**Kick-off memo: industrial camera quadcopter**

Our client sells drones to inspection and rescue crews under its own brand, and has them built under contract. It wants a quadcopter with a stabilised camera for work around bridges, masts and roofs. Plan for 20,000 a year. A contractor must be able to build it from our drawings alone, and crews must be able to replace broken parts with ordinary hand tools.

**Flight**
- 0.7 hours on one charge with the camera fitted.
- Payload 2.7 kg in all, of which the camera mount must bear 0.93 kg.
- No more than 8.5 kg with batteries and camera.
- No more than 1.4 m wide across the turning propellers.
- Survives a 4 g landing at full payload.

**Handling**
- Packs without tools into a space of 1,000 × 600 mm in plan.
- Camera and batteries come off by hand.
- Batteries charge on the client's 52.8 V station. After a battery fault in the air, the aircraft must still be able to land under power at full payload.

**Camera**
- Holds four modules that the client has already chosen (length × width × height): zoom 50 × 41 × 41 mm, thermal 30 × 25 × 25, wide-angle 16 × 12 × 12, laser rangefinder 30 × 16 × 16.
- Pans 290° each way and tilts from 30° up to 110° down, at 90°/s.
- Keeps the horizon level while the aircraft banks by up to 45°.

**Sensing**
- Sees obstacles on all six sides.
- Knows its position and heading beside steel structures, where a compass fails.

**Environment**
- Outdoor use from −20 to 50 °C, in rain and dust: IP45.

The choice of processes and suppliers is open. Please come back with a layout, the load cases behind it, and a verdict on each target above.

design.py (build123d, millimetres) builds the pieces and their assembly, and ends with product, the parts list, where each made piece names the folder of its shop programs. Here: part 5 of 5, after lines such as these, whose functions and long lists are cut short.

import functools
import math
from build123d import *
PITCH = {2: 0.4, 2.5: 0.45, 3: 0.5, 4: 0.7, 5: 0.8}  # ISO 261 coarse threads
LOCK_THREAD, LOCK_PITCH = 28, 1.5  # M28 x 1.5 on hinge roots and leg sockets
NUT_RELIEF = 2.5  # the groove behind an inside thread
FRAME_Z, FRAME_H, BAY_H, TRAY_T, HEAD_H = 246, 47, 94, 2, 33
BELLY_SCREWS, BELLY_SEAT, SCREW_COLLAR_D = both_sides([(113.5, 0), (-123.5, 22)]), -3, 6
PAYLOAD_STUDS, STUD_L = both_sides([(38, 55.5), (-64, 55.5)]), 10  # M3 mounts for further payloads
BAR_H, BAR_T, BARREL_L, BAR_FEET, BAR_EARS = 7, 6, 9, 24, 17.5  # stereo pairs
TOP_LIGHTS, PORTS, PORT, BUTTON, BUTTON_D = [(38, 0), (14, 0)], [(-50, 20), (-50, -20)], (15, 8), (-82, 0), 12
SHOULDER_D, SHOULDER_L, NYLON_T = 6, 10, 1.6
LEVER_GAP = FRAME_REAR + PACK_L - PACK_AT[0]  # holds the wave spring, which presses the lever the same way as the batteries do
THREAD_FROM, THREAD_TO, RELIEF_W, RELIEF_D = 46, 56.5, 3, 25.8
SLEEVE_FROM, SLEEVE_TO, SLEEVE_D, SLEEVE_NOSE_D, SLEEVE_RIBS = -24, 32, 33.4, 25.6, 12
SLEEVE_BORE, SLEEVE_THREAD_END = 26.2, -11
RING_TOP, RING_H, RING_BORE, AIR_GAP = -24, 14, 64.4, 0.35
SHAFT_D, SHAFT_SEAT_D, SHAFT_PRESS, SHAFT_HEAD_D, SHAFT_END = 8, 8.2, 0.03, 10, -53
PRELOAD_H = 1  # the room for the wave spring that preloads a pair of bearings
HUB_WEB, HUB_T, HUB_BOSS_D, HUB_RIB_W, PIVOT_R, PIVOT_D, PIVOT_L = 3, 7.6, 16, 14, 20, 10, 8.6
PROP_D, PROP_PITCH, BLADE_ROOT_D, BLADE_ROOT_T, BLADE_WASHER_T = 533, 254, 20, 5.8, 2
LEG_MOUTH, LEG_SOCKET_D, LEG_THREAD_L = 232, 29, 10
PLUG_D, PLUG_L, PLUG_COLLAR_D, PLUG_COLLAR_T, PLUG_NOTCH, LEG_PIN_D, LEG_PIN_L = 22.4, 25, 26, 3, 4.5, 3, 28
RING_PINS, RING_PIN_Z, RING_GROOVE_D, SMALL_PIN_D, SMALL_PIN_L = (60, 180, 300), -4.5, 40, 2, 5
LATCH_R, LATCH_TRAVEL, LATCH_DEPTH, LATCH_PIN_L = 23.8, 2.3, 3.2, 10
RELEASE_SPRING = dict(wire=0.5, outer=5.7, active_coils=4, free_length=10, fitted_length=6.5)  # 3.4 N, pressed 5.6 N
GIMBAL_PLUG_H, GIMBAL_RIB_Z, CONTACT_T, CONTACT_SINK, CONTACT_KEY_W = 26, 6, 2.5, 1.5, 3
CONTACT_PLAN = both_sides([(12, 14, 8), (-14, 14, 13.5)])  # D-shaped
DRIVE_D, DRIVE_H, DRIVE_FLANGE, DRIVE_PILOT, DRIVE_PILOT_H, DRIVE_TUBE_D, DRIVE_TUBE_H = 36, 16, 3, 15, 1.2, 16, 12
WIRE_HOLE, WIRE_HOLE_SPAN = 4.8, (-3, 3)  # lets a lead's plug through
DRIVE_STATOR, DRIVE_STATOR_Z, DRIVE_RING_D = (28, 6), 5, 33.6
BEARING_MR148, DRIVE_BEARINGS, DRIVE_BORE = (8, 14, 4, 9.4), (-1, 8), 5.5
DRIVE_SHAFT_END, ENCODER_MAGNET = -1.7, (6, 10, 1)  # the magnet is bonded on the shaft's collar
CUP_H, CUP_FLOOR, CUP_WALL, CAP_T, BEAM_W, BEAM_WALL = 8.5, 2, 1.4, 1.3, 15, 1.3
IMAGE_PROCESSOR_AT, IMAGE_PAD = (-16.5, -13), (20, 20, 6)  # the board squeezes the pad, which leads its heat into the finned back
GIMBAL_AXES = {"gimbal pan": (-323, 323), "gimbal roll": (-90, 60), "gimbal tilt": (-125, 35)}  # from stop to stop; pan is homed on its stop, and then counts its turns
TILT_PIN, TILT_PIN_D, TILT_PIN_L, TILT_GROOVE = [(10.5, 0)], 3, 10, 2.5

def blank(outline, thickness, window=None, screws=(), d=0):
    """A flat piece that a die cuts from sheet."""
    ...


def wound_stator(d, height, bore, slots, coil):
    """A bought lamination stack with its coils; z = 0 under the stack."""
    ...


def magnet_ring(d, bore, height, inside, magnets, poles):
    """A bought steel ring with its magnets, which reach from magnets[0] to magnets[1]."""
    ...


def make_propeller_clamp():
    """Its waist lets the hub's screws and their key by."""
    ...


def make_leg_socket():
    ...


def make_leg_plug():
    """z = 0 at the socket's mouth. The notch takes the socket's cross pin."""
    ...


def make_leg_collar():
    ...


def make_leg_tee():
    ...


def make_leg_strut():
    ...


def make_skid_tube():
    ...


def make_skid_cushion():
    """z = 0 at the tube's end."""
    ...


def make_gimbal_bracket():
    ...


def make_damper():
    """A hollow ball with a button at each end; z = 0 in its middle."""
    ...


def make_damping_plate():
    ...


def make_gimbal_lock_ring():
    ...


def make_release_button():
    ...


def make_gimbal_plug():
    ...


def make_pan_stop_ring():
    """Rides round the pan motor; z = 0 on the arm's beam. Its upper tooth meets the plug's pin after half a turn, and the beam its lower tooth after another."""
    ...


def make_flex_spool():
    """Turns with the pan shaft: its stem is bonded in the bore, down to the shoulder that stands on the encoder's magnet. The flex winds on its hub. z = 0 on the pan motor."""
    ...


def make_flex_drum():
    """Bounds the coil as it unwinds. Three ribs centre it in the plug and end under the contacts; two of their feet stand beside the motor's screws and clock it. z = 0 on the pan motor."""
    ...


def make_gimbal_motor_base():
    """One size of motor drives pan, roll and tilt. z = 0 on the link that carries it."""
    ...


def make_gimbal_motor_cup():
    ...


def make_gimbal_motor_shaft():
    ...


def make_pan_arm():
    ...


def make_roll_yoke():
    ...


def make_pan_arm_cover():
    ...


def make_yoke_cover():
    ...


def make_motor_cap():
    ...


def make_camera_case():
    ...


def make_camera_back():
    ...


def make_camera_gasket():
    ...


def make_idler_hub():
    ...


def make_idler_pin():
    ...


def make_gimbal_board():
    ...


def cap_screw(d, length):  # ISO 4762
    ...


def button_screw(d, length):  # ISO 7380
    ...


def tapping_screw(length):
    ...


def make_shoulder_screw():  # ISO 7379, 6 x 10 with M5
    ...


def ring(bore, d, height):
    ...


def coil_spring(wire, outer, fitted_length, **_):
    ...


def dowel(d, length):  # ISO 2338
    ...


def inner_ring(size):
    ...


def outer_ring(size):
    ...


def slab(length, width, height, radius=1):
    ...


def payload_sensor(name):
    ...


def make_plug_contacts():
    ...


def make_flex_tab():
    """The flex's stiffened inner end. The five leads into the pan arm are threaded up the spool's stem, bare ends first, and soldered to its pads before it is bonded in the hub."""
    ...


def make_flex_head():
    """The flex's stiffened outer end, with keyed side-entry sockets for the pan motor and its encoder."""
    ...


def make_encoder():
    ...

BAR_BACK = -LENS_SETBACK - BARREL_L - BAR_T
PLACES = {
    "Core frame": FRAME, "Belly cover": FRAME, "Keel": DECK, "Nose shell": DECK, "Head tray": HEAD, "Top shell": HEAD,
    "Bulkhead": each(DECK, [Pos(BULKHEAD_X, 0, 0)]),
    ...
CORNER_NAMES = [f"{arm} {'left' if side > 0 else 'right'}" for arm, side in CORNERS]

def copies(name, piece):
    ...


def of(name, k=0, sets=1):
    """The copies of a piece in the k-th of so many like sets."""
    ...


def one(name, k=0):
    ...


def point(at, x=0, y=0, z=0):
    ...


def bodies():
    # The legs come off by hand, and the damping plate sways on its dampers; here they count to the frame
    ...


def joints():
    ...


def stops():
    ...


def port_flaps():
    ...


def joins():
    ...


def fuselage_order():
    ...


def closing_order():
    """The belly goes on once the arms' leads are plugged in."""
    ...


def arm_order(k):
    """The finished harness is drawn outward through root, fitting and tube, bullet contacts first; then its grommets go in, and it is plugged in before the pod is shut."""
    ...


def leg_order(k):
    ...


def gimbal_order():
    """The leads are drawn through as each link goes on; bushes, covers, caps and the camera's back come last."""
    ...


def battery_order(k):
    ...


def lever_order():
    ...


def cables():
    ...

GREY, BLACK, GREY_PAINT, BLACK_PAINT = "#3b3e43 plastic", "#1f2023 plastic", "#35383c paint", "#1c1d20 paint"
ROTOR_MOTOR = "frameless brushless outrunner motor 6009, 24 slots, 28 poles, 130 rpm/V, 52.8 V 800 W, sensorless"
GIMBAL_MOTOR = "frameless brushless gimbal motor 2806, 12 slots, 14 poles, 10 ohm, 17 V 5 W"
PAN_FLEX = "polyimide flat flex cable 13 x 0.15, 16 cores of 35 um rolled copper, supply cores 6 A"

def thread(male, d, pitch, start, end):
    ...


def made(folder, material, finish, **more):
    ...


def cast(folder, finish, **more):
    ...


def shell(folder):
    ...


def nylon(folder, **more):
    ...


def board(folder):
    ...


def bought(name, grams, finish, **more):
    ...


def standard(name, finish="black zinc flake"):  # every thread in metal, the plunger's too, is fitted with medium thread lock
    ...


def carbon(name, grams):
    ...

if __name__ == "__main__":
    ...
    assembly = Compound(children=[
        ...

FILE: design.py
        *copies("Propeller clamp", make_propeller_clamp()),  # Propeller clamp
        *copies("Blade washer", ring(10.5, 20, BLADE_WASHER_T)),  # Blade washer
        *copies("Blade wave washer", ring(10.5, 16, PIVOT_L - BLADE_WASHER_T - BLADE_ROOT_T)),  # Blade wave washer
        *copies("Nylon washer", ring(6.4, 12, NYLON_T)),  # Nylon washer
        *copies("Wave washer", ring(6.4, 12, LEVER_GAP)),  # Wave washer
        *copies("Shoulder screw", make_shoulder_screw()),  # Shoulder screw
        *copies("Leg socket", make_leg_socket()),  # Leg socket
        *copies("Leg pin", dowel(LEG_PIN_D, LEG_PIN_L)),  # Leg pin
        *copies("Leg plug", make_leg_plug()),  # Leg plug
        *copies("Leg collar", make_leg_collar()),  # Leg collar
        *copies("Leg strut", make_leg_strut()),  # Leg strut
        *copies("Leg tee", make_leg_tee()),  # Leg tee
        *copies("Skid tube", make_skid_tube()),  # Skid tube
        *copies("Skid cushion", make_skid_cushion()),  # Skid cushion
        *copies("Gimbal bracket", make_gimbal_bracket()),  # Gimbal bracket
        *copies("Damper", make_damper()),  # Damper
        *copies("Damping plate", make_damping_plate()),  # Damping plate
        *copies("Gimbal lock ring", make_gimbal_lock_ring()),  # Gimbal lock ring
        *copies("Ring pin", dowel(SMALL_PIN_D, SMALL_PIN_L)),  # Ring pin
        *copies("Release button", make_release_button()),  # Release button
        *copies("Release spring", coil_spring(**RELEASE_SPRING)),  # Release spring
        *copies("Latch pin", dowel(SMALL_PIN_D, LATCH_PIN_L)),  # Latch pin
        *copies("Pan stop pin", dowel(SMALL_PIN_D, SMALL_PIN_L)),  # Pan stop pin
        *copies("Pan stop ring", make_pan_stop_ring()),  # Pan stop ring
        *copies("Tilt stop pin", dowel(TILT_PIN_D, TILT_PIN_L)),  # Tilt stop pin
        *copies("Port contacts", blank(CONTACT_PLAN, CONTACT_T)),  # Port contacts
        *copies("Plug contacts", make_plug_contacts()),  # Plug contacts
        *copies("Gimbal plug", make_gimbal_plug()),  # Gimbal plug
        *copies("Flex spool", make_flex_spool()),  # Flex spool
        *copies("Flex drum", make_flex_drum()),  # Flex drum
        *copies("Flex tab", make_flex_tab()),  # Flex tab
        *copies("Flex head", make_flex_head()),  # Flex head
        *copies("Gimbal motor base", make_gimbal_motor_base()),  # Gimbal motor base
        *copies("Gimbal motor cup", make_gimbal_motor_cup()),  # Gimbal motor cup
        *copies("Gimbal motor shaft", make_gimbal_motor_shaft()),  # Gimbal motor shaft
        *copies("Gimbal stator", wound_stator(*DRIVE_STATOR, DRIVE_TUBE_D, 12, 1.5)),  # Gimbal stator
        *copies("Gimbal magnet ring", magnet_ring(DRIVE_RING_D, DRIVE_RING_D - 2, DRIVE_H - DRIVE_FLANGE - DRIVE_STATOR_Z + 0.5, DRIVE_STATOR[0] + 2 * AIR_GAP, (0.2, DRIVE_STATOR[1] + 0.8), 14)),  # Gimbal magnet ring
        *copies("Gimbal bearing outer ring", outer_ring(BEARING_MR148)),  # Gimbal bearing outer ring
        *copies("Gimbal bearing inner ring", inner_ring(BEARING_MR148)),  # Gimbal bearing inner ring
        *copies("Gimbal wave spring", ring(SHAFT_D + 0.1, BEARING_MR148[3], PRELOAD_H)),  # Gimbal wave spring
        *copies("Encoder magnet", ring(*ENCODER_MAGNET)),  # Encoder magnet
        *copies("Gimbal encoder", make_encoder()),  # Gimbal encoder
        *copies("Pan arm", make_pan_arm()),  # Pan arm
        *copies("Pan arm cover", make_pan_arm_cover()),  # Pan arm cover
        *copies("Roll yoke", make_roll_yoke()),  # Roll yoke
        *copies("Yoke cover", make_yoke_cover()),  # Yoke cover
        *copies("Motor cap", make_motor_cap()),  # Motor cap
        *copies("Lead bush", ring(1.5, WIRE_HOLE + 0.2, DRIVE_FLANGE + CUP_FLOOR)),  # Lead bush
        *copies("Wire bush", ring(4, WIRE_HOLE + 0.2, 5)),  # Wire bush
        *copies("Yoke bush", ring(5.2, 6.2, 3.5)),  # Yoke bush
        *copies("Camera gasket", make_camera_gasket()),  # Camera gasket
        *copies("Idler hub", make_idler_hub()),  # Idler hub
        *copies("Idler pin", make_idler_pin()),  # Idler pin
        *copies("Camera case", make_camera_case()),  # Camera case
        *copies("Camera back", make_camera_back()),  # Camera back
        *copies("Image processor pad", slab(*IMAGE_PAD, 0.3)),  # Image processor pad
        *copies("Gimbal board", make_gimbal_board()),  # Gimbal board
        *copies("Zoom camera", payload_sensor("zoom")),  # Zoom camera
        *copies("Thermal camera", payload_sensor("thermal")),  # Thermal camera
        *copies("Wide camera", payload_sensor("wide")),  # Wide camera
        *copies("Laser rangefinder", payload_sensor("laser")),  # Laser rangefinder
        *copies("Deck screw", button_screw(2.5, 6)),  # Deck screw
        *copies("Tray screw", button_screw(2.5, 6)),  # Tray screw
        *copies("Belly screw", button_screw(3, 8)),  # Belly screw
        *copies("Pod screw", button_screw(2.5, 6)),  # Pod screw
        *copies("Side screw", button_screw(2.5, 8)),  # Side screw
        *copies("Tube pin screw", button_screw(3, 6)),  # Tube pin screw
        *copies("Motor screw, thread lock", button_screw(3, 6)),  # Motor screw, thread lock
        *copies("Pivot screw, thread lock", button_screw(4, 8)),  # Pivot screw, thread lock
        *copies("Shaft screw, thread lock", button_screw(4, 6)),  # Shaft screw, thread lock
        *copies("Root screw", cap_screw(3, 8)),  # Root screw
        *copies("Clamp screw", cap_screw(3, 10)),  # Clamp screw
        *copies("Leg screw", cap_screw(3, 8)),  # Leg screw
        *copies("Hub screw, thread lock", cap_screw(3, 8)),  # Hub screw, thread lock
        *copies("Bracket screw", cap_screw(3, 8)),  # Bracket screw
        *copies("Infrared screw", cap_screw(2, 10)),  # Infrared screw
        *copies("Power board screw", cap_screw(2, 5)),  # Power board screw
        *copies("Flight controller screw", cap_screw(2, 5)),  # Flight controller screw
        *copies("IMU screw", cap_screw(2, 5)),  # IMU screw
        *copies("Speed controller screw", cap_screw(2, 5)),  # Speed controller screw
        *copies("Heat sink screw", cap_screw(2, 5)),  # Heat sink screw
        *copies("Gimbal base screw", cap_screw(2, 5)),  # Gimbal base screw
        *copies("Gimbal cup screw", cap_screw(2, 5)),  # Gimbal cup screw
        *copies("Idler hub screw", cap_screw(2, 4)),  # Idler hub screw
        *copies("Idler pin screw", cap_screw(2, 4)),  # Idler pin screw
        *copies("Optics screw", cap_screw(2, 5)),  # Optics screw
        *copies("Gimbal board screw", cap_screw(2, 5)),  # Gimbal board screw
        *copies("Camera back screw", cap_screw(2, 5)),  # Camera back screw
        *copies("Nose screw", tapping_screw(6.5)),  # Nose screw
        *copies("Top screw", tapping_screw(6.5)),  # Top screw
        *copies("Module screw", tapping_screw(6.5)),  # Module screw
        *copies("Pilot camera screw", tapping_screw(6.5)),  # Pilot camera screw
        *copies("Antenna screw", tapping_screw(6.5)),  # Antenna screw
        *copies("Tee screw", tapping_screw(6.5)),  # Tee screw
        *copies("Stereo screw", tapping_screw(13)),  # Stereo screw
        *copies("Fan screw", tapping_screw(13)),  # Fan screw
    ])

    product = {
        "name": "Industrial quadcopter drone with gimbal camera",
        "yearly": 20000,
        "pieces": {
            "Core frame": cast("core_frame", GREY_PAINT),
            "Bulkhead": cast("bulkhead", GREY_PAINT),
            "Keel": cast("keel", GREY_PAINT),
            "Belly cover": shell("belly_cover"),
            "Nose shell": shell("nose_shell"),
            "Left side shell": shell("left_side_shell"),
            "Right side shell": shell("right_side_shell"),
            "Head tray": nylon("head_tray"),
            "Top shell": shell("top_shell"),
            "Port cover": made("port_cover", "silicone", "#1c1d1f plastic"),
            "Air filter": made("air_filter", "foam", "black"),
            "Exhaust filter": made("exhaust_filter", "foam", "black"),
            "Connector gasket": made("connector_gasket", "foam", "black"),
            "Lead grommet": made("lead_grommet", "rubber EPDM", "black rubber"),
            "Nose gasket": made("nose_gasket", "foam", "black"),
            "Belly gasket": made("belly_gasket", "foam", "black"),
            "Slot flap": made("slot_flap", "foam", "black"),
            "Nose seal": bought("self-adhesive closed-cell EPDM foam strip 4 x 1.5, 145 long", 0.15, "black", material="foam"),
            "Top seal": bought("self-adhesive closed-cell EPDM foam strip 2 x 1.5, 740 long", 0.35, "black", material="foam"),
            "Top washer": {"bought": "NYLON M2"},
            "Payload stud": bought("hexagon spacer M3 x 10, male and female", 1.7, "stainless steel", material="stainless steel 303",
                                   threads=[thread(True, 3, PITCH[3], 0, -8), thread(False, 3, PITCH[3], STUD_L, STUD_L - 6)]),
            "Heat sink": made("heat_sink", "aluminium 6063-T6", "aluminium"),
            "Light lens": made("light_lens", "PC", "clear"),
            "Power board": board("power_board"),
            "Flight controller": board("flight_controller"),
            "Vision board": board("vision_board"),
            "Vision processor": bought("vision processor, system in package BGA-484 19 x 19, 5 V 4 W", 2, "black plastic"),
            "Processor pad": bought("thermal pad 19 x 19 x 0.6", 0.5, "#8fb0c8 plastic", material="silicone"),
            "Radio module": bought("radio link module 2.4 and 5.8 GHz with ADS-B receiver, 5 V 2 W", 32, "aluminium"),
            "Satellite receiver": bought("RTK satellite receiver module for two antennas, with compass, 5 V 1 W", 22, "aluminium"),
            "IMU": bought("damped inertial sensor block with two gyros and barometers, 5 V 0.5 W", 28, "aluminium"),
            "Fan": bought("fan 25 x 25 x 8, 5 V 0.6 W", 7, "black plastic"),
            "Stereo pair": bought("stereo camera module, base 68, 5 V 0.5 W", 14, "black plastic"),
            "Side stereo pair": bought("stereo camera module, base 196, 5 V 0.5 W", 24, "black plastic"),
            "Infrared sensor": bought("infrared range sensor 8 m, plugs onto the stereo module", 4, "black plastic", threads=[thread(False, 2, PITCH[2], BAR_BACK + BAR_T, BAR_BACK + BAR_T + 5)]),
            "Camera window": bought("glass window 12 x 1", 0.3, "clear", material="glass"),
            "Infrared window": bought("infrared filter glass 26 x 11 x 1", 0.7, "#0b0b10 plastic", material="glass"),
            "Pilot camera": bought("wide-angle camera module, 5 V 0.8 W", 14, "black plastic"),
            "Beacon LED": bought("LED strobe module 15 x 3, 5 V 0.3 W", 2, "white plastic"),
            "Power button": bought("sealed push switch M12 x 0.75", 5, "black plastic", threads=[thread(True, BUTTON_D, 0.75, 0, -8)]),
            "Button nut": bought("panel nut M12 x 0.75, 14 across, 2 thick", 0.9, "steel", threads=[thread(False, BUTTON_D, 0.75, 0, 2)]),
            "USB socket": bought("sealed USB-C panel socket with lead", 4, "black plastic"),
            "Battery case": made("battery_case", "PC V0", "#55595f plastic"),
            "Battery lid": made("battery_lid", "PC V0", "#55595f plastic"),
            "Battery board": board("battery_board"),
            "Battery lever": nylon("battery_lever"),
            "Cell pack": bought("lithium polymer battery 12S 52.8 V 7.04 Ah 325 Wh with thermistor, and heater with thermal fuse", 1437, "aluminium"),
            "Battery plug": bought("blade connector 5 pin 60 A, female", 8, "black plastic"),
            "Battery socket": bought("floating blade connector 5 pin 60 A, male", 12, "black plastic"),
            "Charge indicator": bought("membrane panel with button and four LEDs", 1, "black plastic"),
            "Plunger body": bought("ball plunger M4 x 9, 8 N", 0.6, "stainless steel", threads=[thread(True, 4, PITCH[4], -0.3, -9)]),
            "Plunger ball": bought("ball plunger M4 x 9, 8 N", 0.06, "stainless steel"),
            "Lever stop pin": standard("ISO2338 3x12", "stainless steel"),
            "Hinge root": cast("hinge_root", BLACK_PAINT, threads=[thread(True, LOCK_THREAD, LOCK_PITCH, THREAD_TO, THREAD_FROM)]),
            "Harness grommet": made("harness_grommet", "silicone", "#1c1d1f plastic"),
            "Tube grommet": made("tube_grommet", "silicone", "#1c1d1f plastic"),
            "Blanking pin": bought("nylon blanking pin 1.2 x 6 for an empty seal bore", 0.01, "white plastic"),
            "Friction bush": bought("sprung friction bush (tolerance ring) 5 x 6 x 8, slips at 1.5 N m", 0.25, "stainless steel", material="stainless spring steel 301"),
            "Arm fitting": made("arm_fitting", "aluminium 6061-T6", "#1c1d20 anodised"),
            "Hinge pin": standard("ISO2338 5x20", "stainless steel"),
            "Lock sleeve": nylon("lock_sleeve", threads=[thread(False, LOCK_THREAD, LOCK_PITCH, SLEEVE_FROM, SLEEVE_THREAD_END - NUT_RELIEF)]),
            "Front arm tube": carbon("carbon fibre tube 22 x 20 x 240, cut and drilled", 25),
            "Rear arm tube": carbon("carbon fibre tube 22 x 20 x 217, cut and drilled", 22),
            "Motor mount": cast("motor_mount", BLACK_PAINT),
            "Phase grommet": made("phase_grommet", "silicone", "#1c1d1f plastic"),
            "Pod gasket": made("pod_gasket", "foam", "black"),
            "Front pod cover": nylon("front_pod_cover"),
            "Rear pod cover": nylon("rear_pod_cover"),
            "Antenna cup": shell("antenna_cup"),
            "Antenna cap": shell("antenna_cap"),
            "Link antenna": bought("printed dipole antenna strip 2.4 and 5.8 GHz with coaxial lead", 0.5, "white plastic"),
            "Satellite antenna": bought("helical GNSS antenna element 36 x 24", 14, "copper"),
            "Speed controller": board("speed_controller"),
            "Thermal pad": bought("thermal pad 41 x 3, die-cut", 5, "#8fb0c8 plastic", material="silicone"),
            "Motor base": cast("motor_base", BLACK_PAINT),
            "Motor bell": cast("motor_bell", BLACK_PAINT),
            "Motor shaft": made("motor_shaft", "stainless steel 420", "stainless steel"),
            "Motor stator": bought(ROTOR_MOTOR, 118, "copper"),
            "Motor magnet ring": bought(ROTOR_MOTOR, 51, BLACK_PAINT),
            "Motor bearing outer ring": bought("ball bearing 688-2RS 8 x 16 x 5, play class MC5", 2.4, "steel"),
            "Motor bearing inner ring": bought("ball bearing 688-2RS 8 x 16 x 5, play class MC5", 1.4, "steel"),
            "Shaft washer": bought("washer NF E 25-514 M, 4.3 x 10 x 0.8", 0.4, "stainless steel"),
            "Motor wave spring": bought("light wave spring 8.1 x 10.4 x 0.15, free height 2, 20 N at 1", 0.05, "stainless steel", material="stainless spring steel 301"),
            "Propeller hub": cast("propeller_hub", BLACK_PAINT),
            "CW blade": nylon("cw_blade"),
            "CCW blade": nylon("ccw_blade"),
            "Propeller clamp": made("propeller_clamp", "aluminium 5052-H32", "#1c1d20 anodised"),
            "Blade washer": {"bought": "NYLON M10"},
            "Blade wave washer": bought("light wave spring 10.5 x 16 x 0.2, free height 1.8, 30 N at 0.8", 0.2, "stainless steel", material="stainless spring steel 301"),
            "Nylon washer": {"bought": "NYLON M6"},
            "Wave washer": bought("light wave spring 6.4 x 12 x 0.15, free height 1.5, 25 N at 0.7", 0.1, "stainless steel", material="stainless spring steel 301"),
            "Shoulder screw": bought("shoulder screw ISO 7379 6 x 10 M5, thread lock", 5, "stainless steel", material="stainless steel 304", threads=[thread(True, 5, PITCH[5], -SHOULDER_L, -SHOULDER_L - 9.5)]),
            "Leg socket": cast("leg_socket", BLACK_PAINT, threads=[thread(True, LOCK_THREAD, LOCK_PITCH, 0, LEG_THREAD_L)]),
            "Leg pin": standard("ISO2338 3x28", "stainless steel"),
            "Leg plug": made("leg_plug", "aluminium 6061-T6", "aluminium"),
            "Leg collar": nylon("leg_collar", threads=[thread(False, LOCK_THREAD, LOCK_PITCH, LEG_THREAD_L + 1, NUT_RELIEF - PLUG_COLLAR_T)]),
            "Leg strut": carbon("carbon fibre tube 20 x 17.5 x 241, cut and drilled", 28),
            "Leg tee": nylon("leg_tee"),
            "Skid tube": carbon("carbon fibre tube 16 x 13.5 x 314, cut and drilled", 28),
            "Skid cushion": made("skid_cushion", "rubber EPDM", "black rubber"),
            "Gimbal bracket": cast("gimbal_bracket", BLACK_PAINT),
            "Damper": made("damper", "silicone", "#26282b plastic"),
            "Damping plate": cast("damping_plate", BLACK_PAINT),
            "Gimbal lock ring": cast("gimbal_lock_ring", BLACK_PAINT),
            "Ring pin": standard("ISO2338 2x5", "stainless steel"),
            "Release button": made("release_button", "aluminium 6061-T6", "#1c1d20 anodised"),
            "Release spring": made("release_spring", "stainless steel 304", "stainless steel"),
            "Latch pin": standard("ISO2338 2x10", "stainless steel"),
            "Pan stop pin": standard("ISO2338 2x5", "stainless steel"),
            "Pan stop ring": nylon("pan_stop_ring"),
            "Tilt stop pin": standard("ISO2338 3x10", "stainless steel"),
            "Port contacts": bought("gimbal connector 30 pin 8 A, sprung half", 5, "black plastic"),
            "Plug contacts": bought("gimbal connector 30 pin 8 A, pad half", 5, "black plastic"),
            "Gimbal plug": cast("gimbal_plug", GREY_PAINT),
            "Flex spool": made("flex_spool", "PA6", BLACK),
            "Flex drum": made("flex_drum", "PA6", BLACK),
            "Flex tab": bought(f"{PAN_FLEX}: inner end with solder terminals", 0.8, "#b8732a plastic"),
            "Flex head": bought(f"{PAN_FLEX}: outer end with a 3 pin 3 A and a 4 pin socket", 1.6, "#b8732a plastic"),
            "Gimbal motor base": made("gimbal_motor_base", "aluminium 6061-T6", "#1c1d20 anodised"),
            "Gimbal motor cup": made("gimbal_motor_cup", "aluminium 6061-T6", "#1c1d20 anodised"),
            "Gimbal motor shaft": made("gimbal_motor_shaft", "stainless steel 303", "stainless steel"),
            "Gimbal stator": bought(GIMBAL_MOTOR, 21, "copper"),
            "Gimbal magnet ring": bought(GIMBAL_MOTOR, 10, "steel"),
            "Gimbal bearing outer ring": bought("ball bearing MR148-2RS 8 x 14 x 4, play class MC5", 1.6, "steel"),
            "Gimbal bearing inner ring": bought("ball bearing MR148-2RS 8 x 14 x 4, play class MC5", 0.6, "steel"),
            "Gimbal wave spring": bought("light wave spring 8.1 x 9.4 x 0.12, free height 2, 12 N at 1", 0.03, "stainless steel", material="stainless spring steel 301"),
            "Encoder magnet": bought("ring magnet 10 x 6 x 1, diametric", 0.4, "steel"),
            "Gimbal encoder": bought("hollow Hall encoder module 21 mm, 3.3 V", 1, "#1f6b3a plastic"),
            "Pan arm": cast("pan_arm", GREY_PAINT),
            "Pan arm cover": shell("pan_arm_cover"),
            "Roll yoke": cast("roll_yoke", GREY_PAINT),
            "Yoke cover": shell("yoke_cover"),
            "Motor cap": shell("motor_cap"),
            "Lead bush": bought("silicone tube 5 x 1.5, 5 long, slit", 0.1, "black rubber", material="silicone"),
            "Wire bush": bought("silicone tube 5 x 4, 5 long, slit", 0.04, "black rubber", material="silicone"),
            "Yoke bush": bought("silicone tube 6.2 x 5.2, 3.5 long", 0.04, "black rubber", material="silicone"),
            "Camera gasket": made("camera_gasket", "foam", "black"),
            "Idler hub": cast("idler_hub", BLACK_PAINT),
            "Idler pin": made("idler_pin", "aluminium 6061-T6", "#1c1d20 anodised"),
            "Camera case": cast("camera_case", GREY_PAINT),
            "Camera back": cast("camera_back", GREY_PAINT),
            "Image processor pad": bought("soft thermal pad 20 x 20 x 6, self-adhesive", 7, "#8fb0c8 plastic", material="silicone"),
            "Gimbal board": board("gimbal_board"),
            "Zoom camera": bought("zoom camera block 20 MP 23 x, 5 V 3 W", 210, "#0c0e14 plastic"),
            "Thermal camera": bought("thermal camera core 640 x 512, 5 V 1 W", 55, "#1a1420 plastic"),
            "Wide camera": bought("wide camera module 12 MP, 5 V 0.5 W", 9, "#0c0e14 plastic"),
            "Laser rangefinder": bought("laser rangefinder module 1200 m, 5 V 0.8 W", 24, "#0c0e14 plastic"),
            "Deck screw": standard("ISO7380 M2.5x6"),
            "Tray screw": standard("ISO7380 M2.5x6"),
            "Belly screw": standard("ISO7380 M3x8"),
            "Pod screw": standard("ISO7380 M2.5x6"),
            "Side screw": standard("ISO7380 M2.5x8"),
            "Tube pin screw": standard("ISO7380 M3x6"),
            "Motor screw, thread lock": standard("ISO7380 M3x6"),
            "Pivot screw, thread lock": standard("ISO7380 M4x8"),
            "Shaft screw, thread lock": standard("ISO7380 M4x6"),
            "Root screw": standard("ISO4762 M3x8"),
            "Clamp screw": standard("ISO4762 M3x10"),
            "Leg screw": standard("ISO4762 M3x8"),
            "Hub screw, thread lock": standard("ISO4762 M3x8"),
            "Bracket screw": standard("ISO4762 M3x8"),
            "Infrared screw": standard("ISO4762 M2x10"),
            "Power board screw": standard("ISO4762 M2x5"),
            "Flight controller screw": standard("ISO4762 M2x5"),
            "IMU screw": standard("ISO4762 M2x5"),
            "Speed controller screw": standard("ISO4762 M2x5"),
            "Heat sink screw": standard("ISO4762 M2x5"),
            "Gimbal base screw": standard("ISO4762 M2x5"),
            "Gimbal cup screw": standard("ISO4762 M2x5"),
            "Idler hub screw": standard("ISO4762 M2x4"),
            "Idler pin screw": standard("ISO4762 M2x4"),
            "Optics screw": standard("ISO4762 M2x5"),
            "Gimbal board screw": standard("ISO4762 M2x5"),
            "Camera back screw": standard("ISO4762 M2x5"),
            "Nose screw": standard("TAPPING 2.2x6.5"),
            "Top screw": standard("TAPPING 2.2x6.5"),
            "Module screw": standard("TAPPING 2.2x6.5"),
            "Pilot camera screw": standard("TAPPING 2.2x6.5"),
            "Antenna screw": standard("TAPPING 2.2x6.5"),
            "Tee screw": standard("TAPPING 2.2x6.5"),
            "Stereo screw": standard("TAPPING 2.2x13"),
            "Fan screw": standard("TAPPING 2.2x13"),
        },
        "bodies": bodies(),
        "joins": joins(),
        "joints": joints(),
        "stops": stops(),
        "limbs": port_flaps(),
        "followers": [{"joint": "detent", "between": ["Plunger ball-1", "Battery lever-1"], "toward": -1}, {"joint": "pan stop", "between": ["Pan stop ring-1", "Pan stop pin-1"], "pushed": True}],
        "springs": [{"copy": "Release spring-1", "from": ["frame", point(PLACES["Release spring"][0])], "to": ["release button", point(PLACES["Release spring"][0], z=RELEASE_SPRING["fitted_length"])]}],
        # Rotors: 0.073 N m an ampere, 19 A in the winding at peak. Gimbal: 0.1 N m an ampere, 0.7 A lasting and 1.7 A at peak, pan 1.6 A through the flex.
        "drives": [*[{"joint": f"{corner} rotor", "by": [one("Motor stator", k), one("Motor magnet ring", k)], "rated": 0.7, "peak": 1.4, "speed": 5000 * 6} for k, corner in enumerate(CORNER_NAMES)],
                   *[{"joint": name, "by": [one("Gimbal stator", k), one("Gimbal magnet ring", k)], "rated": 0.07, "peak": 0.16, "speed": 90} for k, name in enumerate(GIMBAL_AXES)]],
        "tools": [{"on": "Payload stud-1", "at": [sum(x for x, _ in PAYLOAD_STUDS) / 4, 0, FRAME_Z + BELLY_SEAT - STUD_L], "payload_kg": 1.87}],  # what the 0.83 kg camera leaves of the rated 2.7 kg
        "carries": [{"on": of("Payload stud"), "newtons": 18.4}, {"on": ["Gimbal plug-1"], "newtons": 9.1}],  # the gimbal port is rated at 0.93 kg
        "balances": True,
        # Supply: two packs, 52.8 V when full and 35 A each at peak, each behind its own 50 A fuse and protection switch, lie on one bus and take up the rotors' braking current.
        #   In the aircraft a failed pack's switch opens on lasting inflow, before the sound pack's own protection trips.
        #   52.8 V, 17 A at peak to each speed controller: two 16 AWG wires through root, hinge and tube; three phase leads drop to the stator.
        #   17 V, 6 A, fused, to the gimbal port. The coiled flex takes it across the pan axis on two 3.3 mm cores, with the pan motor's phases on three of 0.7 mm, and link and pan encoder on nine fine ones.
        #   From its tab these run on in round leads, the supply in two pairs, through the three hollow shafts to the gimbal board, which carries the camera's gyro,
        #   drives the pan, roll and tilt motors over 3 A contacts, reads their encoders, and feeds the four optical modules with 5 V.
        #   5 V, 1 A from a converter of its own to the flight controller (inertial block, belly lights, a signal pair to each speed controller).
        #   5 V, 3 A to the vision board (six stereo and infrared modules, pilot camera, radio, satellite receiver, fan, top lights, power button, and USB sockets behind current switches).
        # There are no brakes and no stop button: the remote stops the rotors, and a speed controller that loses its signal shuts down.
        "cables": cables(),
        "order": [*fuselage_order(), *leg_order(0), *leg_order(1), *[step for k in range(4) for step in arm_order(k)], *closing_order(), *gimbal_order(), *battery_order(0), *battery_order(1), *lever_order()],
        "show": [{"move": {**{f"{corner} rotor": hand * 1080 * (n + 1) for corner, hand in zip(CORNER_NAMES, (-1, 1, 1, -1))}, **dict(zip(GIMBAL_AXES, aim))}, "seconds": 1.5, "steady": True}
                 for n, aim in enumerate([(0, 0, -90), (110, 20, -40), (-110, -25, 20), (0, 0, 0)])],
        "spec": {"grams": 8200, "volts": 52.8, "watts": 925, "ip": 45, "run_hours": 0.7, "use": "outdoor", "celsius": [-20, 50], "rpm": 3220, "hot": dict.fromkeys(of("Cell pack"), 45)},  # 7.37 kg with batteries, and the 0.83 kg camera
    }
